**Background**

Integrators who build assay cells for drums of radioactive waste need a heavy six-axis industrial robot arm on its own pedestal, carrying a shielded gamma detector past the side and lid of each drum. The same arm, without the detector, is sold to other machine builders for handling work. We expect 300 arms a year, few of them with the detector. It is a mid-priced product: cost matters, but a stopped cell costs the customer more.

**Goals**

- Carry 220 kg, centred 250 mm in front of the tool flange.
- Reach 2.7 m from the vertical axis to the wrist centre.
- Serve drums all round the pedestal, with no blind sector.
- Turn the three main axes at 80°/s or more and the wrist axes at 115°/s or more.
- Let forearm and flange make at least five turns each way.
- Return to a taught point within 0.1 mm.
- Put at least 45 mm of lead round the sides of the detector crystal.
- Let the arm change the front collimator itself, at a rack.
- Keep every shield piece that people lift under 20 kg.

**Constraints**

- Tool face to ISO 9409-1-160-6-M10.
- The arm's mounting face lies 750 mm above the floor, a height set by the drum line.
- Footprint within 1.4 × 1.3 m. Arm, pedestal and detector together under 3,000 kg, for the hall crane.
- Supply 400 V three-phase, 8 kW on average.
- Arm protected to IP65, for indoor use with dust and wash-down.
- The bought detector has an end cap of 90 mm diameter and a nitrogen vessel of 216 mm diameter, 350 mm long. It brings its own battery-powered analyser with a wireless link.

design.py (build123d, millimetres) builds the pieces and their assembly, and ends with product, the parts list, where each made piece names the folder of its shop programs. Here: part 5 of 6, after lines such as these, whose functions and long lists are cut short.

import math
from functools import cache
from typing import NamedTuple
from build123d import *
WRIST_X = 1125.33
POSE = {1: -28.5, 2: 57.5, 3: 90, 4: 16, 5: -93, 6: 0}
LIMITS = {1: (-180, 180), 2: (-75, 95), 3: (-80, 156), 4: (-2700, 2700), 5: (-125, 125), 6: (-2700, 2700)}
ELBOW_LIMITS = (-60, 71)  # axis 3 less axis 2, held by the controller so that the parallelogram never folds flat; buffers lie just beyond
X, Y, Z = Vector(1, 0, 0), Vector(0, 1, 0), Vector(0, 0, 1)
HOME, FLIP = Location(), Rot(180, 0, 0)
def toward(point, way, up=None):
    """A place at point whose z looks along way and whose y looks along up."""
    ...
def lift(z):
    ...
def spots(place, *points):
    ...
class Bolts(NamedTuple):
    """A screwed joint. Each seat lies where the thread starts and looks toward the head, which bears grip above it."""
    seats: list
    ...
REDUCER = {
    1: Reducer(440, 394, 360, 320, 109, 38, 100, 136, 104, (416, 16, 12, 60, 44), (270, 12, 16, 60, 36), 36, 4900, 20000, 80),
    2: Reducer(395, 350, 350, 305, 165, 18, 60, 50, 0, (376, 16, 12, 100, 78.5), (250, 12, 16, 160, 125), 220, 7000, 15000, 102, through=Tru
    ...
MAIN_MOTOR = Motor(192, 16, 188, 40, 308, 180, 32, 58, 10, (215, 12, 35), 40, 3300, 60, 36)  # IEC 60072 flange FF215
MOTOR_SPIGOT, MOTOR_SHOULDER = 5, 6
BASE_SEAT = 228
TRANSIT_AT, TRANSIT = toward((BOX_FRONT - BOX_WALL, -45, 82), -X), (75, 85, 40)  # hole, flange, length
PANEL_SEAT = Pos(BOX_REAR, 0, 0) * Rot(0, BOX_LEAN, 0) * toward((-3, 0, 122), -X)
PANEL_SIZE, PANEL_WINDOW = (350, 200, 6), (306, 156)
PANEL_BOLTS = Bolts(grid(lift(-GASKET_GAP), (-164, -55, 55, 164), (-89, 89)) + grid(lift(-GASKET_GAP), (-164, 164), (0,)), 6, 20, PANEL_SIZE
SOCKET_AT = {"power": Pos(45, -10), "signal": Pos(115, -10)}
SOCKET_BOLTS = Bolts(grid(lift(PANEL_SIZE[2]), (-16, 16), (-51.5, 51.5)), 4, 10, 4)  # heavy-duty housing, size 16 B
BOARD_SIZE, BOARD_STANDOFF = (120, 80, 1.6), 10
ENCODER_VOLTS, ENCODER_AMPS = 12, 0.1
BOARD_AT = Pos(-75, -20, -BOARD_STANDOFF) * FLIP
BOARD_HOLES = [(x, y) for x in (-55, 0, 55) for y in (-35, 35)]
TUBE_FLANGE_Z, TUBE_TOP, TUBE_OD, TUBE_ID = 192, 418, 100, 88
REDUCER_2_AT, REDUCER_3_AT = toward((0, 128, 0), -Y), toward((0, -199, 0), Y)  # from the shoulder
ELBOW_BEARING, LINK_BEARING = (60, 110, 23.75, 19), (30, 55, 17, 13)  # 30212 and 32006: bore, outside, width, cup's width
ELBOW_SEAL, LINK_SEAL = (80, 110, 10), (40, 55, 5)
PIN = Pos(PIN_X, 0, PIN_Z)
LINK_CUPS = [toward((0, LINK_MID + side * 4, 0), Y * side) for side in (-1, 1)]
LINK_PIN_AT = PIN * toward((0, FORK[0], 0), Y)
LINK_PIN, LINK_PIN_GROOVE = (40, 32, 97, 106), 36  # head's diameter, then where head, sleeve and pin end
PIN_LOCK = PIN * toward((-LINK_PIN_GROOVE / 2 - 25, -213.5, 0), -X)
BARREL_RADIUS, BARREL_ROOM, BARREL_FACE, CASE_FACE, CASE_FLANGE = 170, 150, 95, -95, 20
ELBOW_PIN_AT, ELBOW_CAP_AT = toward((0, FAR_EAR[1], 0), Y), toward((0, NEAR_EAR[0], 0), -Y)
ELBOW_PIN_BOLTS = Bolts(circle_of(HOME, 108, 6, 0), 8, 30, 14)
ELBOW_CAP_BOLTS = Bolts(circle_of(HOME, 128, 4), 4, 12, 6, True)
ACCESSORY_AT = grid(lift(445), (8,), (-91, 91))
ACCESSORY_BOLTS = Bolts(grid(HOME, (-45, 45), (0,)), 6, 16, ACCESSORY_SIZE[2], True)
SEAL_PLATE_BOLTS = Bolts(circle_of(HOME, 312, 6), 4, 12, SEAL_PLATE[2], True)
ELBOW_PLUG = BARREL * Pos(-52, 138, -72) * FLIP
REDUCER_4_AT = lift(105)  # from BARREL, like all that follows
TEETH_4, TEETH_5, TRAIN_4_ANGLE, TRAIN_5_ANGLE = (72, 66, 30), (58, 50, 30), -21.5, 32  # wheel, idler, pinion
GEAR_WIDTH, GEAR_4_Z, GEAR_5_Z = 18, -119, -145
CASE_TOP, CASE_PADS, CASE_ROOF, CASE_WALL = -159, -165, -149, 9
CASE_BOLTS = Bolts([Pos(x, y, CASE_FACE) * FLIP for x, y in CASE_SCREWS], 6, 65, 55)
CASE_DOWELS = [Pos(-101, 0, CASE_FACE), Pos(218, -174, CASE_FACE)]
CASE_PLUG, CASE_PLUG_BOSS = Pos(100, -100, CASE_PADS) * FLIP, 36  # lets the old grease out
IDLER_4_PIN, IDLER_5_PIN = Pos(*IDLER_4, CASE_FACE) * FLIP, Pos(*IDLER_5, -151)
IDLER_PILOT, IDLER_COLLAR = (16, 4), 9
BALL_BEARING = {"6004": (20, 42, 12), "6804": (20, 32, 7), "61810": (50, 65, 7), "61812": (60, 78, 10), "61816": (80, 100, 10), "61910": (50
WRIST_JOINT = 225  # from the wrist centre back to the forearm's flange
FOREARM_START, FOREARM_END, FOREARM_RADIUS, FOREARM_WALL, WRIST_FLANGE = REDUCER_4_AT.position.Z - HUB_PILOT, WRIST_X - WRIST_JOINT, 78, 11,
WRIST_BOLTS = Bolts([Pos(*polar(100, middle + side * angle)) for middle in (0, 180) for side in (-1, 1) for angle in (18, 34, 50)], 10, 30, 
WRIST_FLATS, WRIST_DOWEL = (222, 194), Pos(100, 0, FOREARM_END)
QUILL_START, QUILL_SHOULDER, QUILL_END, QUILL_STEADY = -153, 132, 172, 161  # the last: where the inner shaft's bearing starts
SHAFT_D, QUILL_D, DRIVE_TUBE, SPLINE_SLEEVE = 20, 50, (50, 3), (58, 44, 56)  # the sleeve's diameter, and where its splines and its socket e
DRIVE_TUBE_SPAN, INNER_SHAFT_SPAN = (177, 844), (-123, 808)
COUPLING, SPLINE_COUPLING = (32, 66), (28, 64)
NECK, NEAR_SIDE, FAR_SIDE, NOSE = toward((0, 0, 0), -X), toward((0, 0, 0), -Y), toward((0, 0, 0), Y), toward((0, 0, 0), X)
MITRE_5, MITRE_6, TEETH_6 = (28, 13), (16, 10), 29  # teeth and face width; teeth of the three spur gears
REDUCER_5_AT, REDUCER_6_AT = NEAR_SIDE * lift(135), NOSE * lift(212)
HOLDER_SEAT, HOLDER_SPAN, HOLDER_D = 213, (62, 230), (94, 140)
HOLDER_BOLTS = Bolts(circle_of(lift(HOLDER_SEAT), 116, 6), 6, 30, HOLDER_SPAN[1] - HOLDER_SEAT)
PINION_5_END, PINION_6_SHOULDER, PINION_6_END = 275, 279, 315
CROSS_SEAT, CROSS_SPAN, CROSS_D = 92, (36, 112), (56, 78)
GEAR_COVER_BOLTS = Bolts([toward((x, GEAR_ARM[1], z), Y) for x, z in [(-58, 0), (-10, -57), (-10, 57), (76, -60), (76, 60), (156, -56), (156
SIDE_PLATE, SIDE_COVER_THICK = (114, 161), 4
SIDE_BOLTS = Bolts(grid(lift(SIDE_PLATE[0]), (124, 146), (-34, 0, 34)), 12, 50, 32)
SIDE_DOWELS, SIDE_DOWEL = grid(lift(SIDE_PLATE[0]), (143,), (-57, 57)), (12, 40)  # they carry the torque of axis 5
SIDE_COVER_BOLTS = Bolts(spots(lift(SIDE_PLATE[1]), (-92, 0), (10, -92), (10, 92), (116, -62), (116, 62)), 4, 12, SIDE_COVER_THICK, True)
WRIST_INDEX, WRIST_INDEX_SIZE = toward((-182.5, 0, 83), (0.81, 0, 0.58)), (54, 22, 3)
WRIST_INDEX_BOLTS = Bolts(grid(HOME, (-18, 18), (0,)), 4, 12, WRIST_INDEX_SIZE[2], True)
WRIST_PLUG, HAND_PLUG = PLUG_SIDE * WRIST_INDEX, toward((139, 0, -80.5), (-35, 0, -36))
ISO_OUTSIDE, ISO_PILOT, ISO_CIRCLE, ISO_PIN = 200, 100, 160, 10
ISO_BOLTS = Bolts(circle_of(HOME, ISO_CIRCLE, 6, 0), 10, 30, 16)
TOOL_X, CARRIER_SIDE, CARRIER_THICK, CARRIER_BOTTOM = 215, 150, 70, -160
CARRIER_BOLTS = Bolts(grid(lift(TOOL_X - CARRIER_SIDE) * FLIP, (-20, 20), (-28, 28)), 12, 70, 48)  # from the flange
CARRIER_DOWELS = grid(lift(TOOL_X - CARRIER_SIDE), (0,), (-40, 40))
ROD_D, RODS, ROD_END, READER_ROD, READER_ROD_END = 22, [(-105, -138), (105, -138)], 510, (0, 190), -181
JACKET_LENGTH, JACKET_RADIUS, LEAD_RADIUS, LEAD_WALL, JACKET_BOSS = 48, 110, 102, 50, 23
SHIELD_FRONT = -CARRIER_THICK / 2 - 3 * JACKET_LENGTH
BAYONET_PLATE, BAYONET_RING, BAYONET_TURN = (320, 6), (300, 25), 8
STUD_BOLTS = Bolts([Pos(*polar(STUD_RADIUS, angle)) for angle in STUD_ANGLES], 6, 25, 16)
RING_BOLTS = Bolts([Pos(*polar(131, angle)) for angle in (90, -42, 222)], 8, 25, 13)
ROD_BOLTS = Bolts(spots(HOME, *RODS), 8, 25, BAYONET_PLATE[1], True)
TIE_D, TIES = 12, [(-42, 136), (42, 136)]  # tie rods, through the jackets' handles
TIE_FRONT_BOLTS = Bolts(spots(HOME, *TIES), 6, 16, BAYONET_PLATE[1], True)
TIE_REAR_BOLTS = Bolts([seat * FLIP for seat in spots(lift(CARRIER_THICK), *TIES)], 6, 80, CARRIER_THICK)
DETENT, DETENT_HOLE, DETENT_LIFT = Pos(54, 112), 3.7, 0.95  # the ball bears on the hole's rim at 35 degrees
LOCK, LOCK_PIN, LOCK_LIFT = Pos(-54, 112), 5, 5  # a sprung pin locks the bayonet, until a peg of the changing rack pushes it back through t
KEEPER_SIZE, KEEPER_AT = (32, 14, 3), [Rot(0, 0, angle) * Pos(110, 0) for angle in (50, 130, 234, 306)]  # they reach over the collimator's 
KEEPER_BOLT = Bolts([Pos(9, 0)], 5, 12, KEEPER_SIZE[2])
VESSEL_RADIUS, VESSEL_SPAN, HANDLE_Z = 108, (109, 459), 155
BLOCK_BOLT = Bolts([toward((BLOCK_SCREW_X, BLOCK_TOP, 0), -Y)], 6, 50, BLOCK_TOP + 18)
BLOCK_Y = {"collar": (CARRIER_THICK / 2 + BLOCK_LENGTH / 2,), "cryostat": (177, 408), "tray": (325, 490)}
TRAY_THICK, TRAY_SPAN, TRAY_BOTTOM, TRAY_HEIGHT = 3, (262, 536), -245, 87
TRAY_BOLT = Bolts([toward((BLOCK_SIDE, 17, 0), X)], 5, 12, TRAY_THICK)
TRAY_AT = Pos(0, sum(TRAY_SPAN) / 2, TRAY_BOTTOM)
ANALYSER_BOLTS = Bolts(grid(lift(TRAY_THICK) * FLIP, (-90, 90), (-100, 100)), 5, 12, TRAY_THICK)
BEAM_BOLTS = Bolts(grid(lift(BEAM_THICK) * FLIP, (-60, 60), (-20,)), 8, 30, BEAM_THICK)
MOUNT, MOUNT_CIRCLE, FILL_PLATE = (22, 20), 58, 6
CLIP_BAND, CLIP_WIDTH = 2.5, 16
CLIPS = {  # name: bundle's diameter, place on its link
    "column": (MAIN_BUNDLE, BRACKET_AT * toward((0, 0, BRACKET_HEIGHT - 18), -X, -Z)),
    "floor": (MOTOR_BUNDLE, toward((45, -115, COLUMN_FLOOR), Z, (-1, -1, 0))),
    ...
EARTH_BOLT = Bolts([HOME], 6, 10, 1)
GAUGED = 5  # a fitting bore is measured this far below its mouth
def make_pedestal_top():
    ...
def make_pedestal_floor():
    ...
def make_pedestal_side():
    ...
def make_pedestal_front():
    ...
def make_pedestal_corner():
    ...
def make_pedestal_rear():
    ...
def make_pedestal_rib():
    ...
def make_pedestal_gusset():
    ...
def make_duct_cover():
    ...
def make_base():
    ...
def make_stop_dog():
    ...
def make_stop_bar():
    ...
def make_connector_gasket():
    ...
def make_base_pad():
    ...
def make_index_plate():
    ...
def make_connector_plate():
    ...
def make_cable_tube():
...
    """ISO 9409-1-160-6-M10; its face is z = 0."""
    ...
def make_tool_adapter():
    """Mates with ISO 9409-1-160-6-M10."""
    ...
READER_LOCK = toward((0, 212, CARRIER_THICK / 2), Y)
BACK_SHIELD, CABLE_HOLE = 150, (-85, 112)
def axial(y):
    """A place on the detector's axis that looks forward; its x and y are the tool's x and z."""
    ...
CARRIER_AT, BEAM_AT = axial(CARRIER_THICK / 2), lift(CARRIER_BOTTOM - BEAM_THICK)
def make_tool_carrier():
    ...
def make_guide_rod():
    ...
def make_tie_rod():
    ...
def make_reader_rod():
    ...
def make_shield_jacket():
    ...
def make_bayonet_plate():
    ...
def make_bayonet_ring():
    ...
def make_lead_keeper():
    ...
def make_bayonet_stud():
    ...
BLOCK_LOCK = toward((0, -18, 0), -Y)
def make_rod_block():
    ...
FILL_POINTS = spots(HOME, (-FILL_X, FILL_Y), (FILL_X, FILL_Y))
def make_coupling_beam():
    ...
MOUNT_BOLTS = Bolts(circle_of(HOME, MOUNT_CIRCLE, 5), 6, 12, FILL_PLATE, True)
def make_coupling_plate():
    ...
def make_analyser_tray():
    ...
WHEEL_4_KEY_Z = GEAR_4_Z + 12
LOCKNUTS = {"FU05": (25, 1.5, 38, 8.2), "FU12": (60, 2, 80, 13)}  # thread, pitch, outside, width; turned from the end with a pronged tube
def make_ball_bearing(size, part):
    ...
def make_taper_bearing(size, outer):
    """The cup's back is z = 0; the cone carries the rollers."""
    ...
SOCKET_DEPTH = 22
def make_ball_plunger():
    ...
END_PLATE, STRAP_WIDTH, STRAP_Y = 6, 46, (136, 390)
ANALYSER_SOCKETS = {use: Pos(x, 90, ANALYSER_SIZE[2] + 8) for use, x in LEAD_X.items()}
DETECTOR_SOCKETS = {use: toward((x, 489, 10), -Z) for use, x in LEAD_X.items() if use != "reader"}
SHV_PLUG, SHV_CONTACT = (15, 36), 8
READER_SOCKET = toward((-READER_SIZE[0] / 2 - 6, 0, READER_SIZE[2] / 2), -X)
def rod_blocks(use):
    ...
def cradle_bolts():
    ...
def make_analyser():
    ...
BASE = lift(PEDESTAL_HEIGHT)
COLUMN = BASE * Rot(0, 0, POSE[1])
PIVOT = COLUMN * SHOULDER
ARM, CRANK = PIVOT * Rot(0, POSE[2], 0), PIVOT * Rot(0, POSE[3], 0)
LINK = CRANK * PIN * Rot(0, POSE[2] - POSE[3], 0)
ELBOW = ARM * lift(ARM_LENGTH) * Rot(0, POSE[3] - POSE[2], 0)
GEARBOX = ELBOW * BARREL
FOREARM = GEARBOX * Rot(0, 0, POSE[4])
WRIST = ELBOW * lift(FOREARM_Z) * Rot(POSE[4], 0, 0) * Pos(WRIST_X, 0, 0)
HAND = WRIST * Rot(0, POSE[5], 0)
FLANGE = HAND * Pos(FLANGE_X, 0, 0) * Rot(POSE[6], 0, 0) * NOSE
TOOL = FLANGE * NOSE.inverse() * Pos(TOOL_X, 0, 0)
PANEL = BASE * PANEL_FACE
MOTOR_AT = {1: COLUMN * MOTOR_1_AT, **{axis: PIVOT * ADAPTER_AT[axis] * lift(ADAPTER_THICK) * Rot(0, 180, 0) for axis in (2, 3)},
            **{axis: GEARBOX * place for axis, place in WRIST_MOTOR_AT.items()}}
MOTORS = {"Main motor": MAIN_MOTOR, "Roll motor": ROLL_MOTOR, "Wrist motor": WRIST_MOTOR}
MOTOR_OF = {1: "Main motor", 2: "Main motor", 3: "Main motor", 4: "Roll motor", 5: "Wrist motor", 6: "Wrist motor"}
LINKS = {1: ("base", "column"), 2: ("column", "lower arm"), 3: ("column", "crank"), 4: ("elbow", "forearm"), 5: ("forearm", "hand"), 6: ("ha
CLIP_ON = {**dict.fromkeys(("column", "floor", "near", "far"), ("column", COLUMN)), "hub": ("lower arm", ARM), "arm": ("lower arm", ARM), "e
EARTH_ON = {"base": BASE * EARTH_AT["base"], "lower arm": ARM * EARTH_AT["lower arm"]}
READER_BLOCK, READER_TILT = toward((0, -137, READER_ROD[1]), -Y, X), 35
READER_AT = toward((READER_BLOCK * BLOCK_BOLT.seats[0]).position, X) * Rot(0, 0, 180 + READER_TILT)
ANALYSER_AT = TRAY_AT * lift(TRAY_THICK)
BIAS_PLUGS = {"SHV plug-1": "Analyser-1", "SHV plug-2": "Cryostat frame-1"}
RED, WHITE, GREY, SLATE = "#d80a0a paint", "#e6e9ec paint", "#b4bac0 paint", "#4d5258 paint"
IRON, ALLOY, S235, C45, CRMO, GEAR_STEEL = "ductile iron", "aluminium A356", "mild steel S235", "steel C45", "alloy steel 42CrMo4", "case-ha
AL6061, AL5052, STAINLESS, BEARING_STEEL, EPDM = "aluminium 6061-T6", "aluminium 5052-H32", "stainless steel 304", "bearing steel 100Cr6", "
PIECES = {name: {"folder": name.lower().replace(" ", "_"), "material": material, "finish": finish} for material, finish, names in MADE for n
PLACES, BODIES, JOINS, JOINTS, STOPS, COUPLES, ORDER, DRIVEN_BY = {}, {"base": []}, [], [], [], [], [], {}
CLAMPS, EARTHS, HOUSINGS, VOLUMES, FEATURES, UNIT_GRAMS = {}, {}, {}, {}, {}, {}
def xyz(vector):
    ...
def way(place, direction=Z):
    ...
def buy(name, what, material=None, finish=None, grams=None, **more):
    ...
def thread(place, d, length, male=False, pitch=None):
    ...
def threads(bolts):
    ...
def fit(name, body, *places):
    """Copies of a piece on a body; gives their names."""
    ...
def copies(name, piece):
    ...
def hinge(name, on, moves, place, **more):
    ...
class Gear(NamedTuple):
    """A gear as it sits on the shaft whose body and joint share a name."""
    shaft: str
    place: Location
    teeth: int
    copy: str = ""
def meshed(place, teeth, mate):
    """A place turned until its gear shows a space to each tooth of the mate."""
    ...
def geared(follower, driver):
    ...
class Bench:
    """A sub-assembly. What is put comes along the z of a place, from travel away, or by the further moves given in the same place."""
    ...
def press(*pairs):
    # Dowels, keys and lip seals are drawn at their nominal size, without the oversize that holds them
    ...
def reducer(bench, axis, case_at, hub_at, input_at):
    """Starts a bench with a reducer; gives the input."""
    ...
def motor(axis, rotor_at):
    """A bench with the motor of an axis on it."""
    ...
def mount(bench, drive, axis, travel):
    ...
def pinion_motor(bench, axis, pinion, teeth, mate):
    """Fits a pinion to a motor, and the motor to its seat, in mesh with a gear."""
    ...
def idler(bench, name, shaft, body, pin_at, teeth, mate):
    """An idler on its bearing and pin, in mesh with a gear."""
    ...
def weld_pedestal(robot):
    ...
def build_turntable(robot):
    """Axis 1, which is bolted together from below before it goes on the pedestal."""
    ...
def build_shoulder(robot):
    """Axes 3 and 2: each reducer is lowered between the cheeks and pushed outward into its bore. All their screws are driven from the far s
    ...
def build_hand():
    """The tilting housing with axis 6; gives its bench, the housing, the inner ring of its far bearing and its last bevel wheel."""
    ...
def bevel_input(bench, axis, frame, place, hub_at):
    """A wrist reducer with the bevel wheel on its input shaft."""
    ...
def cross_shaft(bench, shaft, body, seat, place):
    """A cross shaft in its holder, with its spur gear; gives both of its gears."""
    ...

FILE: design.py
def build_wrist():
    """Axes 5 and 6; gives the bench and the two pinions that the forearm's shafts drive."""
    bench, drive, cartridge, neck = Bench("wrist"), Bench("reducer 5"), Bench("pinions"), WRIST * NECK
    body = bench.add("Wrist body", "forearm", WRIST)
    bench.add("Wrist index plate", "forearm", WRIST * WRIST_INDEX, 10)
    bench.screw(WRIST_INDEX_BOLTS.at(WRIST * WRIST_INDEX), "forearm")
    bench.clock("forearm", FOREARM * WRIST_DOWEL * FLIP, body)
    wheel_5 = bevel_input(drive, 5, WRIST, REDUCER_5_AT, HAND * REDUCER_5_AT)
    bench.put(drive, WRIST * NEAR_SIDE, 80)
    bench.screw(REDUCER[5].case_bolts.at(WRIST * REDUCER_5_AT), "forearm")
    hand, housing, support, wheel_6 = build_hand()
    bench.put(hand, WRIST * FAR_SIDE, 30, way(FAR_SIDE.inverse() * Rot(0, POSE[5], 0), X) * 200)
    press((support, body))
    side = HAND * NEAR_SIDE
    plate = Bench("side plate")
    plate.clock("hand", HAND * REDUCER_5_AT * REDUCER[5].hub_pin * FLIP, plate.add("Wrist side plate", "hand", side))
    bench.put(plate, side, 30)
    bench.screw(REDUCER[5].hub_bolts.at(HAND * REDUCER_5_AT), "hand")
    bench.screw(SIDE_BOLTS.at(side), "hand")
    bench.dowel(*SIDE_DOWEL, "hand", [side * dowel * lift(-SIDE_DOWEL[1] / 2) for dowel in SIDE_DOWELS], housing)
    bench.add("Wrist side cover", "hand", side * lift(SIDE_PLATE[1]), 10)
    bench.screw(SIDE_COVER_BOLTS.at(side), "hand", finish=RED)

    bevel, spur = cross_shaft(bench, "second cross shaft", "hand", HAND * SECOND_CROSS, meshed(HAND * SECOND_CROSS, MITRE_6[0], wheel_6))
    geared(bevel, wheel_6)
    middle = Gear("wrist idler", meshed(HAND * WRIST_IDLER_PIN, TEETH_6, spur), TEETH_6)
    bevel, first = cross_shaft(bench, "first cross shaft", "forearm", WRIST * FAR_SIDE, meshed(WRIST * FAR_SIDE, TEETH_6, middle))
    geared(first, idler(bench, "Wrist idler", middle.shaft, "hand", HAND * WRIST_IDLER_PIN, TEETH_6, spur))
    bench.add("Wrist gear cover", "hand", HAND * GEAR_COVER_AT, 10)
    bench.screw(GEAR_COVER_BOLTS.at(HAND), "hand")
    bench.plug("hand", [HAND * GEAR_COVER_AT * GEAR_COVER_PLUG], "blackened steel")
    bench.plug("forearm", [WRIST * WRIST_PLUG], "blackened steel")

    outer_at, inner_at = meshed(neck, MITRE_5[0], wheel_5), meshed(neck, MITRE_6[0], bevel)
    outer, spindle = cartridge.add("Axis 5 bevel pinion", "quill", outer_at), Bench("inner pinion")
    press((cartridge.bearing("61910", "forearm", "quill", neck * lift(HOLDER_SPAN[0]), PINION_5_END), outer))
    cartridge.add("Pinion holder", "forearm", neck, PINION_5_END)
    press((cartridge.bearing("61910", "forearm", "quill", neck * lift(HOLDER_SPAN[1] - BALL_BEARING["61910"][2]), 60), outer))
    cartridge.circlip(QUILL_D, "quill", outer_at * lift(HOLDER_SPAN[1]), outer)
    inner = spindle.add("Axis 6 bevel pinion", "rotor 6", inner_at)
    press((spindle.bearing("6804", "quill", "rotor 6", neck * lift(CROSS_SPAN[0]), PINION_6_END), inner))
    cartridge.put(spindle, neck, -PINION_6_END)
    press((cartridge.bearing("6804", "quill", "rotor 6", neck * lift(PINION_5_END - BALL_BEARING["6804"][2]), 50), inner))
    cartridge.circlip(SHAFT_D, "rotor 6", inner_at * lift(PINION_5_END), inner)
    couple_shaft(cartridge, "Spline coupling", inner_at * lift(PINION_6_SHOULDER), SPLINE_LOCK * lift(-0.5))
    for bore, z in zip(HOLDER_D, (HOLDER_SEAT, WRIST_JOINT)):
        bench.o_ring(bore, "forearm", neck * lift(z))
    bench.add("Pinion shim", "forearm", neck * lift(HOLDER_SEAT), 30)
    bench.put(cartridge, neck, WRIST_JOINT)
    bench.screw(HOLDER_BOLTS.at(neck), "forearm")
    return bench, (Gear("quill", outer_at, MITRE_5[0], outer), wheel_5), (Gear("rotor 6", inner_at, MITRE_6[0], inner), bevel)


def couple_shaft(bench, name, place, lock):
    """A coupling is locked on the driven shaft and slides on the driving one, so that motor and wrist each come off alone."""
    bench.add(name, "rotor 6", place, 40)
    bench.lock(6, 6, "rotor 6", place * lock)

def build_upper_arm():
    """The elbow housing with axis 4, the forearm and its shafts, the wrist and the three wrist motors."""
    wrist, pair_5, pair_6 = build_wrist()
    quill_at, shaft_at = (pinion.place * lift(WRIST_X) * FLIP for pinion, _ in (pair_5, pair_6))
    bench, drive, tube, quill, case, shaft = (Bench(name) for name in ("upper arm", "reducer 4", "forearm", "quill", "gear case", "inner shaft"))
    housing = bench.add("Elbow housing", "elbow", ELBOW)
    sun = reducer(drive, 4, GEARBOX * REDUCER_4_AT, FOREARM * REDUCER_4_AT, GEARBOX * REDUCER_4_AT)
    bench.put(drive, GEARBOX, 230)
    bench.screw(REDUCER[4].case_bolts.at(GEARBOX * REDUCER_4_AT), "elbow")
    bench.add("Seal plate", "elbow", GEARBOX * lift(BARREL_FACE), 20)
    bench.screw(SEAL_PLATE_BOLTS.at(GEARBOX * lift(BARREL_FACE)), "elbow")
    press((bench.bearing("61816", "elbow", "input 4", GEARBOX * lift(CASE_FACE), -45, housing), sun))
    bench.key(REDUCER[4].sun, 8, 20, WHEEL_4_KEY_Z, "input 4", GEARBOX)
    wheel_4 = Gear("input 4", GEARBOX, TEETH_4[0], bench.add("Axis 4 wheel", "input 4", GEARBOX * lift(GEAR_4_Z), -35))
    bench.circlip(REDUCER[4].sun, "input 4", GEARBOX * lift(GEAR_4_Z) * FLIP, sun)
    idler_4 = idler(bench, "Axis 4 idler", "idler 4", "elbow", GEARBOX * IDLER_4_PIN, TEETH_4[1], wheel_4)

    hollow = quill.add("Axis 5 quill", "quill", quill_at)
    quill.bearing("6804", "quill", "rotor 6", quill_at * lift(QUILL_STEADY), 15, hollow)
    quill.bore_circlip(BALL_BEARING["6804"][1], "quill", quill_at * lift(QUILL_STEADY + BALL_BEARING["6804"][2]), hollow)
    quill.key(QUILL_D, 6, 14, WHEEL_5_KEY_Z, "quill", quill_at)
    wheel_at = quill_at * lift(GEAR_5_Z + GEAR_WIDTH) * FLIP
    wheel_5 = Gear("quill", wheel_at, TEETH_5[0], quill.add("Axis 5 wheel", "quill", wheel_at, 30))
    press((wheel_5.copy, hollow), (quill.bearing("61810", "elbow", "quill", GEARBOX * lift(QUILL_START), -20), hollow))
    bench.put(quill, GEARBOX, -310)
    press((bench.bearing("61812", "forearm", "quill", FOREARM * lift(QUILL_BEARING_Z), 75), hollow))  # the quill's rear end stands on the anvil
    hinge("quill", "forearm", "quill", quill_at * lift(QUILL_BEARING_Z))
    casting = tube.add("Forearm", "forearm", FOREARM)
    tube.seal(QUILL_SEAL, "forearm", FOREARM * lift(QUILL_BEARING_Z + 20) * FLIP, casting, -30)
    tube.o_ring(BALL_BEARING["61812"][1], "forearm", FOREARM * REDUCER_4_AT * FLIP)
    tube.clock("forearm", FOREARM * REDUCER_4_AT * REDUCER[4].hub_pin * FLIP, casting)
    bench.put(tube, FOREARM, 80)
    bench.screw(REDUCER[4].hub_bolts.at(FOREARM * REDUCER_4_AT), "forearm", RED, singly=True)

    case.add("Gear case", "elbow", GEARBOX)
    case.plug("elbow", [GEARBOX * CASE_PLUG])
    idler_5 = idler(case, "Axis 5 idler", "idler 5", "elbow", GEARBOX * IDLER_5_PIN, TEETH_5[1], wheel_5)
    bench.dowel(8, 20, "elbow", [GEARBOX * dowel * FLIP * lift(-10) for dowel in CASE_DOWELS], housing)
    bench.put(case, GEARBOX, -70)
    bench.screw(CASE_BOLTS.at(GEARBOX), "elbow")
    shaft.add("Axis 6 drive shaft", "rotor 6", shaft_at)
    shaft.key(SHAFT_D, 6, 25, INNER_KEY_Z, "rotor 6", shaft_at)
    couple_shaft(shaft, "Shaft coupling", shaft_at * lift(CASE_PADS + MOTOR_SHOULDER + COUPLING[1]) * FLIP, COUPLING_LOCK)
    bench.put(shaft, GEARBOX, -990)
    mount(bench, motor(6, shaft_at * lift(CASE_PADS)), 6, 50)
    pinion_motor(bench, 5, "Wrist pinion", TEETH_5[2], idler_5)
    pinion_motor(bench, 4, "Wrist pinion", TEETH_4[2], idler_4)
    weldment = Bench("drive tube")
    pipe = weldment.add("Axis 5 drive tube", "quill", quill_at)
    for end in (lift(DRIVE_TUBE_SPAN[0]), lift(DRIVE_TUBE_SPAN[1]) * FLIP):
        JOINS.append([weldment.add("Spline sleeve", "quill", quill_at * end * lift(-SPLINE_SLEEVE[1]), -20), pipe, "weld"])
    bench.put(weldment, quill_at, 780)
    bench.put(wrist, FOREARM, 130)
    bench.screw(WRIST_BOLTS.at(FOREARM * lift(FOREARM_END) * FLIP), "forearm", RED, singly=True)
    geared(*pair_5)
    geared(*pair_6)
    for place in ACCESSORY_AT:
        bench.add("Accessory plate", "elbow", ELBOW * place, 10)
        bench.screw(ACCESSORY_BOLTS.at(ELBOW * place), "elbow")
    bench.plug("elbow", [ELBOW * ELBOW_PLUG])
    return bench


def locknut(bench, size, body, place):
    d, pitch, outside, width = LOCKNUTS[size]
    name = buy(f"Locknut {size}", f"self-locking slotted nut {size}, M{d} x {pitch}", C45, "bright steel", round((outside**2 - d**2) * width * 0.0056), threads=[thread(lift(width), d, width, pitch=pitch)])
    bench.add(name, body, place, 20)


def close_parallelogram(robot):
    robot.put(build_upper_arm(), ELBOW, 200)
    robot.add("Elbow pin", "elbow", ELBOW * ELBOW_PIN_AT, 490)
    robot.screw(ELBOW_PIN_BOLTS.at(ELBOW * ELBOW_PIN_AT), "elbow")
    robot.add("Elbow sleeve", "elbow", ELBOW * ELBOW_CONES[0], ELBOW_SLEEVE + 20)
    locknut(robot, "FU12", "elbow", ELBOW * ELBOW_CONES[0] * lift(ELBOW_SLEEVE))
    robot.add("Elbow cap", "elbow", ELBOW * ELBOW_CAP_AT, 25)
    robot.screw(ELBOW_CAP_BOLTS.at(ELBOW * ELBOW_CAP_AT), "elbow", finish=RED)
    bench = Bench("link")
    link = bench.add("Link", "link", LINK * LINK_AT)
    forks = {"crank": CRANK, "elbow": ELBOW}
    for body, frame in forks.items():
        for cup in LINK_CUPS:
            bench.taper("32006", LINK_BEARING, (56, 114), "link", body, frame * PIN * cup, link)
            bench.seal(LINK_SEAL, "link", frame * PIN * cup * lift(LINK_BEARING[2] + 1 + LINK_SEAL[2]) * FLIP, link)
    bench.buffers("Link buffer", "link", LINK, "link")
    robot.put(bench, LINK * NECK, 200)
    for body, frame in forks.items():
        place = frame * LINK_PIN_AT
        robot.add("Link pin", body, place, -LINK_PIN[3] - 2)
        robot.add("Link sleeve", body, place * lift(LINK_PIN[2]) * FLIP, -34)
        locknut(robot, "FU05", body, place * lift(LINK_PIN[2]))
        robot.lock(8, 25, body, frame * PIN_LOCK)


def shield(body, place, lead, name):
    bench = Bench(name)
    jacket = bench.add("Shield jacket", body, place)
    JOINS.append([bench.add(lead, body, place, 50), jacket, "glue"])
    return bench


def lock_collimator(bench, front, plate):
    mouth = front * lift(BAYONET_PLATE[1])
    collimator = shield("collimator", mouth, buy("Lead collimator", "lead collimator, 90 degrees, 204 x 48", "lead", SLATE, 12100), "collimator")
    collimator.add("Bayonet ring", "collimator", mouth * lift(JACKET_BOSS), 30)
    collimator.screw(RING_BOLTS.at(mouth * lift(JACKET_BOSS)), "collimator")
    collimator.add_all("Bayonet stud", "collimator", STUD_BOLTS.at(mouth * lift(JACKET_BOSS)).seats, -30)
    collimator.screw(STUD_BOLTS.at(mouth * lift(JACKET_BOSS)), "collimator")
    for place in KEEPER_AT:
        collimator.add("Lead keeper", "collimator", mouth * lift(JACKET_LENGTH) * place, 10)
        collimator.screw(KEEPER_BOLT.at(mouth * lift(JACKET_LENGTH) * place), "collimator")
    what, nose = "ball plunger M8 x 16, slot, steel, 36 to 60 N", mouth * DETENT * FLIP
    bench.put(collimator, mouth, 15)
    bench.steps[-1]["turn"] = {"at": xyz(mouth.position), "axis": xyz(way(mouth)), "angle": BAYONET_TURN}
    _, ball = bench.put(fit(buy("Ball plunger", what, "mild steel", "blackened steel", 4.8, threads=[thread(HOME, 8, 16, True)]), "collimator", nose)
                        + fit(buy("Plunger ball", what, "hardened steel", "hardened steel", 0.4), "detent", nose), mouth, 55)
    what, lock = "spring plunger M12 x 28 with a flat-ended pin 5 x 5, slot, steel, 8 to 20 N", mouth * LOCK
    bench.put(fit(buy("Lock plunger", what, "mild steel", "blackened steel", 18, threads=[thread(HOME, 12, 28, True)]), "tool", lock)
              + fit(buy("Lock pin", what, "hardened steel", "hardened steel", 3), "lock", lock), mouth, -20)
    hinge("bayonet", "tool", "collimator", mouth, range=[0, BAYONET_TURN], holds_by=[ball, plate], after={"lock": LOCK_LIFT, "detent": DETENT_LIFT})
    JOINTS.append({"name": "detent", "type": "slide", "on": "collimator", "moves": "detent", "at": xyz(nose.position), "axis": xyz(way(mouth)), "range": [0, DETENT_LIFT]})
    JOINTS.append({"name": "lock", "type": "slide", "on": "tool", "moves": "lock", "at": xyz(lock.position), "axis": xyz(way(mouth, -Z)), "range": [0, LOCK_LIFT]})


def build_tool(robot):
    bench, cryostat, tray, front = Bench("spectrometer"), Bench("cryostat"), Bench("analyser"), TOOL * axial(SHIELD_FRONT)
    carrier = bench.add("Tool carrier", "tool", TOOL * CARRIER_AT)
    for dowel in CARRIER_DOWELS:
        bench.clock("tool", FLANGE * dowel * FLIP, carrier)
    bench.add("Tool adapter", "tool", FLANGE, -15)
    bench.screw(CARRIER_BOLTS.at(FLANGE), "tool")
    robot.put(bench, FLANGE, 15)
    robot.screw(ISO_BOLTS.at(FLANGE), "tool", singly=True)

    stack = Bench("shield")
    plate = stack.add("Bayonet plate", "tool", front)
    stack.add_all("Guide rod", "tool", spots(front, *RODS), -10)
    stack.screw(ROD_BOLTS.at(front), "tool")
    stack.add_all("Tie rod", "tool", spots(front, *TIES), -10)
    stack.screw(TIE_FRONT_BOLTS.at(front), "tool")
    lock_collimator(stack, front, plate)
    ring = buy("Lead ring", "lead shield ring 204 x 104 x 48", "lead", SLATE, 13100)
    for k in (1, 2, 3):
        stack.put(shield("tool", front * lift(-k * JACKET_LENGTH), ring, f"shield ring {k}"), front, -700)
    robot.put(stack, front, 560)
    robot.screw(TIE_REAR_BOLTS.at(TOOL * CARRIER_AT), "tool")

    def lock_blocks(places):
        for place in places:
            robot.lock(6, 6, "tool", place * BLOCK_LOCK * lift(-1))

    blocks = {use: [TOOL * block for block in rod_blocks(use)] for use in BLOCK_Y}
    robot.put(fit("Rod block", "tool", *blocks["collar"]), front, -480)
    for collar in blocks["collar"]:
        robot.lock(6, 10, "tool", collar * BLOCK_LOCK)
    what = "germanium gamma detector in a 7 litre any-attitude cryostat, with preamplifier and back shield"
    handle = TOOL * lift(HANDLE_Z) * FAR_SIDE
    parts = [("vessel", "aluminium", "#f6f3e6 paint", 19000, [TOOL], {}), ("frame", "aluminium", "#80848a paint", 1900, [TOOL], {"threads": threads(cradle_bolts())}),
             ("collar", "ABS", SLATE, 1500, [TOOL], {}), ("handle", "aluminium", "aluminium", 300, [TOOL], {}), ("grip", "PVC", "#80848a plastic", 80, [handle * lift(VESSEL_SPAN[0])], {}),
             ("knob", "PVC", "#80848a plastic", 20, [handle * lift(VESSEL_SPAN[1] + END_PLATE)], {}), ("strap", "aluminium", "#6a90b0 paint", 120, [TOOL * FAR_SIDE * lift(y) for y in STRAP_Y], {})]
    cryostat.put([name for word, material, finish, grams, places, more in parts for name in fit(buy(f"Cryostat {word}", what, material, finish, grams, **more), "tool", *places)])
    cryostat.put(fit("Rod block", "tool", *blocks["cryostat"]), TOOL, -10)
    cryostat.screw(cradle_bolts().at(TOOL), "tool")
    tray.add("Analyser tray", "tool", TOOL * TRAY_AT)
    analyser = buy("Analyser", "portable multichannel analyser with detector supply, battery and wireless link", "aluminium", SLATE, 2400, threads=threads(ANALYSER_BOLTS.at(lift(-TRAY_THICK))))
    tray.add(analyser, "tool", TOOL * ANALYSER_AT, 140)
    tray.screw(ANALYSER_BOLTS.at(TOOL * TRAY_AT), "tool")
    for block in blocks["tray"]:
        tray.put(fit("Rod block", "tool", block), TOOL, 50)
        tray.screw(TRAY_BOLT.at(block), "tool")
    cryostat.put(tray, TOOL, -60)
    robot.put(cryostat, front, -700)
    lock_blocks(blocks["cryostat"] + blocks["tray"])
    robot.add("Coupling beam", "tool", TOOL * BEAM_AT, -10)
    robot.screw(BEAM_BOLTS.at(TOOL * BEAM_AT), "tool")

    robot.add("Reader rod", "tool", TOOL * CARRIER_AT * Pos(*READER_ROD), 80)
    robot.lock(6, 6, "tool", TOOL * CARRIER_AT * READER_LOCK * lift(-5))
    reader = Bench("code reader")
    reader.add(buy("Code reader", "bar code reader 5 V", "aluminium", "#7fc4ee paint", 170, threads=[thread(FLIP, BLOCK_BOLT.m, BLOCK_BOLT.thread)]), "tool", TOOL * READER_AT)
    reader.put(fit("Rod block", "tool", TOOL * READER_BLOCK), TOOL * READER_AT, -10)
    reader.screw(BLOCK_BOLT.at(TOOL * READER_BLOCK), "tool")
    robot.put(reader, front, 80)
    lock_blocks([TOOL * READER_BLOCK])

    rubber = buy("Rubber mount", "bonded rubber mount 22 x 20, M6 stud and tapped hole", "steel", "black rubber", 22, threads=[thread(HOME, 6, 10, True), thread(lift(MOUNT[1]), 6, MOUNT_BOLTS.thread)])
    coupling = buy("Nitrogen coupling", "male cryogenic coupling, M20 x 1.5, with hose tail", "stainless steel 316", "stainless steel", 230, threads=[thread(HOME, 20, 24, True)])
    nut = buy("Coupling nut", "hexagon nut DIN 934 M20 x 1.5, A2", STAINLESS, "stainless steel", 62, threads=[thread(FLIP, 20, 16)])
    for point, name in zip(FILL_POINTS, ("Vent hose", "Fill hose")):
        seat = TOOL * lift(CARRIER_BOTTOM) * point
        robot.add_all(rubber, "tool", MOUNT_BOLTS.at(seat).seats, 12)
        port, top = Bench(f"{name.lower()} plate"), seat * lift(MOUNT[1])
        JOINS.append([port.add("Coupling plate", "tool", top), port.add(nut, "tool", top * FLIP, 10), "weld"])
        robot.put(port, seat, 20)
        robot.screw(MOUNT_BOLTS.at(top), "tool")
        tail = robot.add(coupling, "tool", top * lift(FILL_PLATE), 78, Y * 90)
        hose = robot.add(buy(name, f"foam-insulated PTFE {name.lower()} for liquid nitrogen, 12 mm bore", "foam rubber", "black rubber", 350, flexible=True), "tool", TOOL, 20)
        press((hose, tail), (hose, "Cryostat frame-1"))  # ferrules under the foam are crimped over the barbs
    for socket in (TOOL * ANALYSER_AT * ANALYSER_SOCKETS["bias"], TOOL * DETECTOR_SOCKETS["bias"]):
        robot.add(buy("SHV plug", "SHV coaxial plug, 5 kV, crimped on RG59", "brass", "nickel", 22), "tool", socket, 15)
    press(*BIAS_PLUGS.items())


def fasten_harness(robot):
    """Once the harness lies in the arm; the transit and the base's earth screw are reached through the connector box's window."""
    transit = buy("Cable transit", "split multi-cable transit for a 75 mm hole, IP67, EMC type that earths each cable's screen", EPDM, "black rubber", 420)
    press((robot.add(transit, "base", BASE * TRANSIT_AT, 260), "Base-1"))
    for where in CLIPS:
        robot.clamp(where)
    for body in EARTH_ON:
        robot.earth(body)


def build_robot():
    axes = {1: BASE * lift(BASE_SEAT), 2: PIVOT * REDUCER_2_AT * FLIP, 3: PIVOT * REDUCER_3_AT, 4: GEARBOX * REDUCER_4_AT, 5: WRIST * REDUCER_5_AT * FLIP, 6: HAND * REDUCER_6_AT}
    for axis, place in axes.items():
        hinge(f"axis {axis}", *LINKS[axis], place, range=[limit - POSE[axis] for limit in LIMITS[axis]])
        if axis == 3:
            low, high = (limit - POSE[3] + POSE[2] for limit in ELBOW_LIMITS)
            hinge("crank pin", "crank", "link", CRANK * PIN * LINK_CUPS[1], range=[-high, -low])
            hinge("elbow", "lower arm", "elbow", ELBOW * FAR_SIDE, range=[low, high])
    robot = Bench()
    for build in (weld_pedestal, build_turntable, build_shoulder, close_parallelogram, fasten_harness, build_tool):
        build(robot)
    panel = Bench("connector plate")
    panel.add("Connector plate", "base", PANEL)
    for use, place in SOCKET_AT.items():
        panel.add(buy(f"{use.capitalize()} socket", f"heavy-duty bulkhead socket with gasket, IP65, size 16 B, {SOCKET_INSERT[use][0]}", "aluminium", GREY, 260), "base", PANEL * place * lift(PANEL_SIZE[2]), 25)
        panel.screw(SOCKET_BOLTS.at(PANEL * place), "base")
    standoff = buy("Standoff", "brass board spacer M3 x 10, male-female", "brass", "brass", 2.2, threads=[thread(HOME, 3, 6, True), thread(lift(BOARD_STANDOFF), 3, 6)])
    panel.add_all(standoff, "base", spots(PANEL * BOARD_AT * lift(-BOARD_STANDOFF), *BOARD_HOLES), 8)
    panel.add("Encoder board", "base", PANEL * BOARD_AT, 10)
    panel.screw(Bolts(spots(PANEL * BOARD_AT, *BOARD_HOLES), 3, 6, BOARD_SIZE[2]), "base")
    robot.add("Connector gasket", "base", BASE * PANEL_SEAT, 10)
    robot.put(panel, PANEL, 45)
    robot.screw(PANEL_BOLTS.at(PANEL), "base")


TURNED_SEATS = {  # the diameters that fit: outside, inside
    "Cable tube": ([TUBE_OD], []), "Elbow pin": ([ELBOW_BEARING[0], ELBOW_SEAL[0]], []), "Elbow sleeve": ([ELBOW_SEAL[0]], [ELBOW_BEARING[0]]),
    "Link pin": ([LINK_PIN[0], LINK_BEARING[0]], []), "Link sleeve": ([LINK_PIN[0]], [LINK_BEARING[0]]), "Idler pin": ([IDLER_PILOT[0], SHAFT_D], []),
    "Axis 1 pinion": ([], [MAIN_MOTOR.shaft]), "Wrist pinion": ([], [SHAFT_D]), "Axis 4 wheel": ([], [REDUCER[4].sun]), "Axis 5 wheel": ([], [QUILL_D]), "Wrist spur gear": ([], [SHAFT_D]),
    **dict.fromkeys(("Axis 4 idler", "Axis 5 idler", "Wrist idler"), ([], [BALL_BEARING["6004"][1]])),
    "Axis 5 quill": ([QUILL_D, QUILL_SEAL[0]], [BALL_BEARING["6804"][1]]), "Axis 5 bevel pinion": ([QUILL_D], [BALL_BEARING["6804"][1]]),
    **dict.fromkeys(("Axis 6 drive shaft", "Axis 6 bevel pinion", "Cross shaft"), ([SHAFT_D], [])),
    "Pinion holder": (HOLDER_D, [BALL_BEARING["61910"][1]]), "Cross shaft holder": ([CROSS_D[0]], [BALL_BEARING["6004"][1]]),
    "Tool flange": ([], [REDUCER[6].hub, ISO_PILOT]), "Tool adapter": ([ISO_PILOT], []),
}
SEAT_POSITION = 0.05  # of each pilot, bearing seat and dowel hole, which holds the gears' centre distances too; large pieces get more
LARGE_POSITION = {**dict.fromkeys(("Pedestal top", "Base", "Crank", "Elbow housing"), 0.08), **dict.fromkeys(("Column", "Lower arm", "Link", "Forearm"), 0.15)}
WIDE_SEAT, WIDE_POSITION = 50, {"Lower arm": 0.2, "Wrist body": 0.07, "Gear case": 0.07}  # milled seats wider than this, on pieces where they lie far from the datums
SPIGOT_BAND = {"Wrist body": [-0.035, 0]}  # under a standing ring; it is milled, as the neck's flange would swing into a grinder's wheel


def band(d, inside):
    """A seat that is drawn tight is drawn at the middle of its band; one that slides, at the band's tight end. Large bearings sit in bores of grade 7."""
    tight = (round(d) - d if inside else d - round(d)) > 0.001
    if not inside:
        return "js6" if tight else "h6"
    return "H7" if not tight else "JS7" if d > 50 else "JS6"


def close_sizes():
    """Every milled pilot and seat, every reamed hole and the turned seats are held closer than the general tolerance."""
    table = {}
    for name, features in FEATURES.items():
        seats = []
        for feature in features if "folder" in PIECES[name] else ():
            if feature.get("fit") or feature["kind"] == "spigot" or feature.get("ream"):
                middle, position = lift(max(feature["height"] / 2, feature["height"] - 8) if "height" in feature else -feature.get("gauged", GAUGED)), LARGE_POSITION.get(name, SEAT_POSITION)
                if feature["d"] > WIDE_SEAT:
                    position = WIDE_POSITION.get(name, position)
                size = SPIGOT_BAND.get(name, band(feature["d"], False)) if feature["kind"] == "spigot" else band(feature["d"], True)
                seats += [{"at": xyz((place * middle).position), "d": feature["d"], "size": size, "position": position} for place in feature["places"]]
            elif feature["kind"] == "turned":
                for side, sizes in zip(("outside", "inside"), TURNED_SEATS.get(name, ())):
                    seats += [{"at": [0, 0, z0 + min(6, (z1 - z0) / 2)], "d": 2 * r0, "size": band(2 * r0, side == "inside")}
                              for (r0, z0), (r1, z1) in zip(feature[side], feature[side][1:]) if r0 == r1 and any(abs(2 * r0 - size) < 0.1 for size in sizes)]
        if seats:
            table[name] = {"general": "ISO 2768-mK", "features": [{**seat, "ra": 1.6} for seat in seats]}
    return table


# ================================================================ wiring
# Rails, all from the control cabinet, which also holds the servo stages and the two-channel stop circuit:
#   400 V three-phase, one servo stage an axis, by the power socket: motors 1 to 3, up to 18 A on 4 mm2; motors 4 to 6, up to 7 A on 1.5 mm2
#   24 V, one brake output an axis, by the power socket: 1.2 A on a 1 mm2 pair in each motor's cable
#   12 V, 0.6 A, by the signal socket and the encoder board: each encoder on its own fuse, with its RS-485 pair, in each motor's M17 plug
#   Earth, by the power socket's frame: a core to each motor, which earths column and elbow, and a wire each to the screws on base and lower arm
#   Screens: earthed all round in the transit and in the motors' plugs; the encoders' drain wires go on through the board to the signal socket
# The spectrometer runs on its analyser's battery, so no cable crosses axes 4 to 6. The analyser feeds the preamplifier by M12, takes its pulses by BNC,
# and biases the crystal with up to 5 kV by SHV.
MOTOR_WIRE = {1: (4, 10), 2: (4, 18), 3: (4, 15), 4: (1.5, 7), 5: (1.5, 6), 6: (1.5, 6)}  # mm2; lasting amps with the rated load at full reach
SERVO_CABLE = {4: 11.9, 1.5: 8.5}  # diameters
SOCKET_INSERT = {"power": ("modular insert, 9 poles of 40 A and 24 of 10 A, with earth rail", 40), "signal": ("40 poles of 10 A", 10)}
POWER_CORES = [("U{}", "brown"), ("V{}", "black"), ("PE", "green-yellow"), ("BRAKE+{}", "red 1 mm2"), ("BRAKE-{}", "blue 1 mm2"), ("W{}", "grey")]  # M23, 5 + PE: contact 3 leads
ENCODER_CORES = [("+12V_{}", "red", ENCODER_AMPS), ("GND", "black", ENCODER_AMPS), ("A{}", "green", 0.05), ("B{}", "yellow", 0.05), ("SCREEN", "grey", 0)]
INLET_NETS = [*(f"A{axis}" for axis in MOTOR_OF), "SCREEN", "+12V_IN", *(f"B{axis}" for axis in MOTOR_OF), "SCREEN", "GND"]
TAILS = {1: (200, 175, 145), 2: (135, 150, 130), 3: (135, 155, 120), 4: (115, 160, 115), 5: (160, 145, 110), 6: (160, 190, 105)}  # free lengths to each motor's two plugs, and to the board


def socket_end(copy, plug, place, **more):
    return {"on": copy, "by": plug, "at": xyz(place.position), "out": xyz(way(place)), "row": xyz(way(place, Y)), **more}


def hold(place, **more):
    return {"at": xyz(place.position), "along": xyz(way(place)), **more}


def run(start, length, end, frame=HOME, *points, **more):
    return {"via": [start, length, *[xyz(place.position) for place in spots(frame, *points)], end], **more}

def arm_harness():
    ends, wires, cables = {"inlet": {"board": "Encoder board-1", "ref": "J1"}}, [], []
    for use, place in SOCKET_AT.items():
        ends[use] = socket_end("Connector plate-1", "heavy-duty 40", PANEL * place * lift(PANEL_SIZE[2] - SOCKET_DEPTH) * FLIP, drawn=f"{use.capitalize()} socket-1", amps=SOCKET_INSERT[use][1], fitted_in_place=True, keyed="by coding pins")
    for axis, name in MOTOR_OF.items():
        (section, amps), power, encoder, channel = MOTOR_WIRE[axis], f"motor {axis}", f"encoder {axis}", f"channel {axis}"
        for end, plug, side in ((power, "M23 6", 1), (encoder, "M17 5", -1)):
            ends[end] = socket_end(HOUSINGS[axis], plug, MOTOR_AT[axis] * MOTORS[name].socket(side), keyed="by length and label")
        ends[channel] = {"board": "Encoder board-1", "ref": f"J{axis + 1}", "keyed": "by length and label"}
        cores = [[net.format(axis), str(len(POWER_CORES) * (axis - 1) + pin), str(pin), colour, {"P": 0, "B": 1.2}.get(net[0], amps)] for pin, (net, colour) in enumerate(POWER_CORES, 1)]
        cables.append({"kind": f"4x{section}+2x1 screened robot cable, PUR jacket, 600 V", "d": SERVO_CABLE[section], "from": "power", "to": power, "cores": cores})
        cores = [[net.format(axis), str(pin), str(pin), colour, load] for pin, (net, colour, load) in enumerate(ENCODER_CORES, 1)]
        cables.append({"kind": "5x0.25 screened twisted-pair robot cable", "d": 5.3, "from": channel, "to": encoder, "cores": cores})
    for pin, (body, place) in enumerate(EARTH_ON.items(), len(POWER_CORES) * len(MOTOR_OF) + 1):
        ends[f"{body} earth"] = {"on": EARTHS[body], "by": f"ring M{EARTH_BOLT.m}", "at": xyz(place.position), "out": xyz(way(place, Y)), "row": xyz(way(place)), "after": EARTHS[body]}
        wires.append(["PE", f"power.{pin}", f"{body} earth.1", f"{4 if body == 'base' else 1.5} mm2 flex 600 V green-yellow", 0])
    inlet_cores = [[net, str(pin), str(pin), *{"A": ("green", 0.05), "B": ("yellow", 0.05), "+": ("red", 0.6), "G": ("black", 0.6), "S": ("grey", 0)}[net[0]]] for pin, net in enumerate(INLET_NETS, 1)]

    holds = {name: hold(CLIP_ON[name][1] * place * toward((0, 0, d / 2 + CLIP_BAND), Y), by=CLAMPS[name], after=CLAMPS[name]) for name, (d, place) in CLIPS.items()}
    holds.update({"base": hold(BASE * TRANSIT_AT * lift(4 - TRANSIT[2] / 2), by="Cable transit-1", after="Cable transit-1"),
                  "board": hold(BASE * toward((-300, 30, 85), (-1, 1, 0))), "fork 1": hold(COLUMN * toward((-140, -90, 510), (-2, 0.6, -0.6))),
                  "fork 2": hold(COLUMN * toward((385, 370, 700), (1, 3, 0.5))), "fork 3": hold(COLUMN * toward((385, -405, 700), (1, -3, 0.5))),
                  "fork 5": hold(ELBOW * toward((-140, 285, 274), -X)), "fork 4": hold(ELBOW * toward((-200, 305, 100), (0, -1, -2))), "fork 6": hold(ELBOW * toward((-190, 10, 160), -Y))})
    sleeved = {"cover": "braid"}
    runs = [run("base", 210, "power", cover="ties"), run("base", 135, "board"), *[run("board", length, f"channel {axis}") for axis, (*_, length) in TAILS.items()],
            run("power", 225, "base earth"), run("arm", 115, "lower arm earth"),
            # The cables cross axis 1 loose, each twisting on its own, from a loop in the bell up the tube.
            run("base", 1250, "column", BASE, (-70, -140, 50), (70, -195, 45), (190, -100, 45), (135, 0, 65), (10, 0, 140), (0, 0, 220), (0, 0, 400)),
            run("column", 410, "fork 1", COLUMN, (30, -60, 680), (-30, -125, 600), **sleeved),
            run("column", 570, "floor", COLUMN, (105, 20, 680), (165, 25, 580), (130, -30, 440), **sleeved),
            run("floor", 420, "near", COLUMN, (-20, -170, 480), (-10, -215, 590), (50, -265, 668), **sleeved),
            run("near", 515, "fork 3", COLUMN, (170, -315, 745), (300, -350, 690), **sleeved),
            run("column", 380, "far", COLUMN, (20, 60, 680), (10, 170, 650), **sleeved),
            run("far", 365, "fork 2", COLUMN, (170, 285, 745), (300, 330, 680), **sleeved),
            run("column", 605, "hub", COLUMN, (120, -25, 690), (300, -50, 640), (375, -10, 760), **sleeved),
            run("hub", 850, "arm", ARM, (10, 20, 300), (25, 60, 560), (25, 110, 660), (25, 145, 780), **sleeved),
            run("arm", 560, "elbow", ARM, (10, 230, 1020), (-20, 270, 1175), **sleeved),
            run("elbow", 260, "fork 5", ELBOW, (-20, 265, 240), **sleeved),
            run("fork 5", 220, "fork 4", ELBOW, (-205, 308, 220), **sleeved),
            run("fork 5", 390, "fork 6", ELBOW, (-205, 240, 257), (-205, 120, 245), (-200, 85, 170), **sleeved),
            *[run(f"fork {axis}", length, f"motor {axis}") for axis, (length, *_) in TAILS.items()],
            *[run(f"fork {axis}", length, f"encoder {axis}") for axis, (_, length, _) in TAILS.items()]]
    inlet = {end: ends.pop(end) for end in ("signal", "inlet")}
    return [{"name": "Signal inlet", "after": "Encoder board-1", "ends": inlet, "holds": {}, "runs": [run("signal", 325, "inlet", PANEL, (85, 30, -90), (20, 50, -100), (-50, 25, -85))],
             "cables": [{"kind": "16x0.25 screened twisted-pair cable", "d": 8.8, "from": "signal", "to": "inlet", "cores": inlet_cores}]},
            {"name": "Arm", "after": "Link pin-2", "ends": ends, "holds": holds, "runs": runs, "wires": wires, "cables": cables}]


def tool_harnesses():
    def lead(use, plug, length, kind, d, amps):
        sockets = {"analyser": TOOL * ANALYSER_AT * ANALYSER_SOCKETS[use], "detector": TOOL * DETECTOR_SOCKETS[use]}
        ends = {end: socket_end(on, plug, place * lift(SHV_PLUG[1]), drawn=drawn) if use == "bias" else socket_end(on, plug, place, keyed="by length and label")
                for (end, place), (drawn, on) in zip(sockets.items(), BIAS_PLUGS.items())}
        return {"name": f"Detector {use} lead", "ends": ends, "holds": {}, "runs": [run("analyser", length, "detector")], "cables": [{"kind": kind, "d": d, "from": "analyser", "to": "detector", "amps": amps}]}

    reader, (x, z) = socket_end("Analyser-1", "M12 8", TOOL * ANALYSER_AT * ANALYSER_SOCKETS["reader"], keyed="by length and label"), RODS[0]
    return [lead("supply", "M12 8", 95, "8x0.14 screened cable", 5, 0.1), lead("signal", "BNC", 118, "RG58 coax", 5, 0.01), lead("bias", "SHV", 102, "RG59 coax, 5 kV", 6.1, 0.001),
            {"name": "Reader lead", "ends": {"analyser": reader, "reader": socket_end("Code reader-1", "M8 4", TOOL * READER_AT * READER_SOCKET)},
             "holds": {"rod": hold(TOOL * toward((x - ROD_D / 2 - 2.5, 240, z), Y), tie="Guide rod-1")},
             "runs": [run("rod", 700, "reader", TOOL, (-135, 150, -100), (-125, 95, 20), *[(CABLE_HOLE[0], y, CABLE_HOLE[1]) for y in (45, -45)], (-60, -75, 200)),
                      run("rod", 340, "analyser", TOOL, (-115, 300, -100), (-105, 440, -85), (-70, 489, -85))],
             "cables": [{"kind": "4x0.14 cable", "d": 4, "from": "analyser", "to": "reader", "amps": 0.4}]}]


if __name__ == "__main__":
    build_robot()
    assembly = Compound(children=[
        *copies("Pedestal floor", make_pedestal_floor()),  # Pedestal floor
        *copies("Pedestal side", make_pedestal_side()),  # Pedestal side
        *copies("Pedestal front", make_pedestal_front()),  # Pedestal front
        *copies("Pedestal rear", make_pedestal_rear()),  # Pedestal rear
        *copies("Pedestal corner", make_pedestal_corner()),  # Pedestal corner
        *copies("Pedestal rib", make_pedestal_rib()),  # Pedestal rib
        *copies("Pedestal gusset", make_pedestal_gusset()),  # Pedestal gusset
        *copies("Pedestal top", make_pedestal_top()),  # Pedestal top
        *copies("Duct cover", make_duct_cover()),  # Duct cover
        *copies("Column", make_column()),  # Column
        *copies("Base", make_base()),  # Base
        *copies("Stop dog", make_stop_dog()),  # Stop dog
        *copies("Stop bar", make_stop_bar()),  # Stop bar
        *copies("Cable tube", make_cable_tube()),  # Cable tube
        *copies("Base pad", make_base_pad()),  # Base pad
        *copies("Index plate", make_index_plate()),  # Index plate
        *copies("Harness bracket", make_harness_bracket()),  # Harness bracket
        *copies("Axis 1 pinion", make_axis_1_pinion()),  # Axis 1 pinion
        *copies("Axis 1 pinion washer", make_axis_1_pinion_washer()),  # Axis 1 pinion washer
        *copies("Crank", make_crank()),  # Crank
        *copies("Lower arm", make_lower_arm()),  # Lower arm
        *copies("Axis 3 motor adapter", make_axis_3_motor_adapter()),  # Axis 3 motor adapter
        *copies("Axis 2 motor adapter", make_axis_2_motor_adapter()),  # Axis 2 motor adapter
        *copies("Wrist body", make_wrist_body()),  # Wrist body
        *copies("Wrist index plate", make_wrist_index_plate()),  # Wrist index plate
        *copies("Axis 5 bevel wheel", make_axis_5_bevel_wheel()),  # Axis 5 bevel wheel
        *copies("Tilting housing", make_tilting_housing()),  # Tilting housing
        *copies("Axis 6 bevel wheel", make_axis_6_bevel_wheel()),  # Axis 6 bevel wheel
        *copies("Tool flange", make_tool_flange()),  # Tool flange
        *copies("Wrist side plate", make_wrist_side_plate()),  # Wrist side plate
        *copies("Wrist side cover", make_wrist_side_cover()),  # Wrist side cover
        *copies("Cross shaft", make_cross_shaft()),  # Cross shaft
        *copies("Cross shaft holder", make_cross_shaft_holder()),  # Cross shaft holder
        *copies("Cross shaft shim", make_cross_shaft_shim()),  # Cross shaft shim
        *copies("Wrist spur gear", make_wrist_spur_gear()),  # Wrist spur gear
        *copies("Idler pin", make_idler_pin()),  # Idler pin
        *copies("Wrist idler", make_wrist_idler()),  # Wrist idler
        *copies("Wrist gear cover", make_wrist_gear_cover()),  # Wrist gear cover
        *copies("Axis 5 bevel pinion", make_axis_5_bevel_pinion()),  # Axis 5 bevel pinion
        *copies("Pinion holder", make_pinion_holder()),  # Pinion holder
        *copies("Axis 6 bevel pinion", make_axis_6_bevel_pinion()),  # Axis 6 bevel pinion
        *copies("Spline coupling", make_spline_coupling()),  # Spline coupling
        *copies("Pinion shim", make_pinion_shim()),  # Pinion shim
        *copies("Elbow housing", make_elbow_housing()),  # Elbow housing
        *copies("Seal plate", make_seal_plate()),  # Seal plate
        *copies("Axis 4 wheel", make_axis_4_wheel()),  # Axis 4 wheel
        *copies("Axis 4 idler", make_axis_4_idler()),  # Axis 4 idler
        *copies("Forearm", make_forearm()),  # Forearm
        *copies("Axis 5 quill", make_axis_5_quill()),  # Axis 5 quill
        *copies("Axis 5 wheel", make_axis_5_wheel()),  # Axis 5 wheel
        *copies("Gear case", make_gear_case()),  # Gear case
        *copies("Axis 5 idler", make_axis_5_idler()),  # Axis 5 idler
        *copies("Axis 6 drive shaft", make_axis_6_drive_shaft()),  # Axis 6 drive shaft
        *copies("Shaft coupling", make_shaft_coupling()),  # Shaft coupling
        *copies("Wrist pinion", make_wrist_pinion()),  # Wrist pinion
        *copies("Wrist pinion washer", make_wrist_pinion_washer()),  # Wrist pinion washer
        *copies("Axis 5 drive tube", make_axis_5_drive_tube()),  # Axis 5 drive tube
        *copies("Spline sleeve", make_spline_sleeve()),  # Spline sleeve
        *copies("Accessory plate", make_accessory_plate()),  # Accessory plate
        *copies("Elbow pin", make_elbow_pin()),  # Elbow pin
        *copies("Elbow sleeve", make_elbow_sleeve()),  # Elbow sleeve
        *copies("Elbow cap", make_elbow_cap()),  # Elbow cap
        *copies("Link", make_link()),  # Link
        *copies("Link pin", make_link_pin()),  # Link pin
        *copies("Link sleeve", make_link_sleeve()),  # Link sleeve
        *copies("Tool carrier", make_tool_carrier()),  # Tool carrier
        *copies("Tool adapter", make_tool_adapter()),  # Tool adapter
        *copies("Bayonet plate", make_bayonet_plate()),  # Bayonet plate
        *copies("Guide rod", make_guide_rod()),  # Guide rod
        *copies("Tie rod", make_tie_rod()),  # Tie rod
        *copies("Shield jacket", make_shield_jacket()),  # Shield jacket
        *copies("Bayonet ring", make_bayonet_ring()),  # Bayonet ring
        *copies("Bayonet stud", make_bayonet_stud()),  # Bayonet stud
        *copies("Lead keeper", make_lead_keeper()),  # Lead keeper
        *copies("Rod block", make_rod_block()),  # Rod block
        *copies("Analyser tray", make_analyser_tray()),  # Analyser tray
        *copies("Coupling beam", make_coupling_beam()),  # Coupling beam
        *copies("Reader rod", make_reader_rod()),  # Reader rod
        *copies("Coupling plate", make_coupling_plate()),  # Coupling plate
        *copies("Connector plate", make_connector_plate()),  # Connector plate
        *copies("Encoder board", make_encoder_board()),  # Encoder board
        *copies("Connector gasket", make_connector_gasket()),  # Connector gasket
        *copies("Analyser", make_analyser()),  # Analyser
        *copies("Ball plunger", make_ball_plunger()),  # Ball plunger
        *copies("Bearing 6004 cage", make_ball_bearing("6004", "cage")),  # Bearing 6004 cage
        *copies("Bearing 6004 inner ring", make_ball_bearing("6004", "inner ring")),  # Bearing 6004 inner ring
        *copies("Bearing 6004 outer ring", make_ball_bearing("6004", "outer ring")),  # Bearing 6004 outer ring
        *copies("Bearing 6804 cage", make_ball_bearing("6804", "cage")),  # Bearing 6804 cage
        *copies("Bearing 6804 inner ring", make_ball_bearing("6804", "inner ring")),  # Bearing 6804 inner ring
        *copies("Bearing 6804 outer ring", make_ball_bearing("6804", "outer ring")),  # Bearing 6804 outer ring
        *copies("Bearing 30212 inner ring", make_taper_bearing(ELBOW_BEARING, outer=False)),  # Bearing 30212 inner ring
        *copies("Bearing 30212 outer ring", make_taper_bearing(ELBOW_BEARING, outer=True)),  # Bearing 30212 outer ring
        *copies("Bearing 32006 inner ring", make_taper_bearing(LINK_BEARING, outer=False)),  # Bearing 32006 inner ring
        *copies("Bearing 32006 outer ring", make_taper_bearing(LINK_BEARING, outer=True)),  # Bearing 32006 outer ring
        *copies("Bearing 61810 cage", make_ball_bearing("61810", "cage")),  # Bearing 61810 cage
        *copies("Bearing 61810 inner ring", make_ball_bearing("61810", "inner ring")),  # Bearing 61810 inner ring
        *copies("Bearing 61810 outer ring", make_ball_bearing("61810", "outer ring")),  # Bearing 61810 outer ring
        *copies("Bearing 61812 cage", make_ball_bearing("61812", "cage")),  # Bearing 61812 cage
        *copies("Bearing 61812 inner ring", make_ball_bearing("61812", "inner ring")),  # Bearing 61812 inner ring
        *copies("Bearing 61812 outer ring", make_ball_bearing("61812", "outer ring")),  # Bearing 61812 outer ring
        *copies("Bearing 61816 cage", make_ball_bearing("61816", "cage")),  # Bearing 61816 cage
        *copies("Bearing 61816 inner ring", make_ball_bearing("61816", "inner ring")),  # Bearing 61816 inner ring
        *copies("Bearing 61816 outer ring", make_ball_bearing("61816", "outer ring")),  # Bearing 61816 outer ring
        *copies("Bearing 61910 cage", make_ball_bearing("61910", "cage")),  # Bearing 61910 cage
        *copies("Bearing 61910 inner ring", make_ball_bearing("61910", "inner ring")),  # Bearing 61910 inner ring
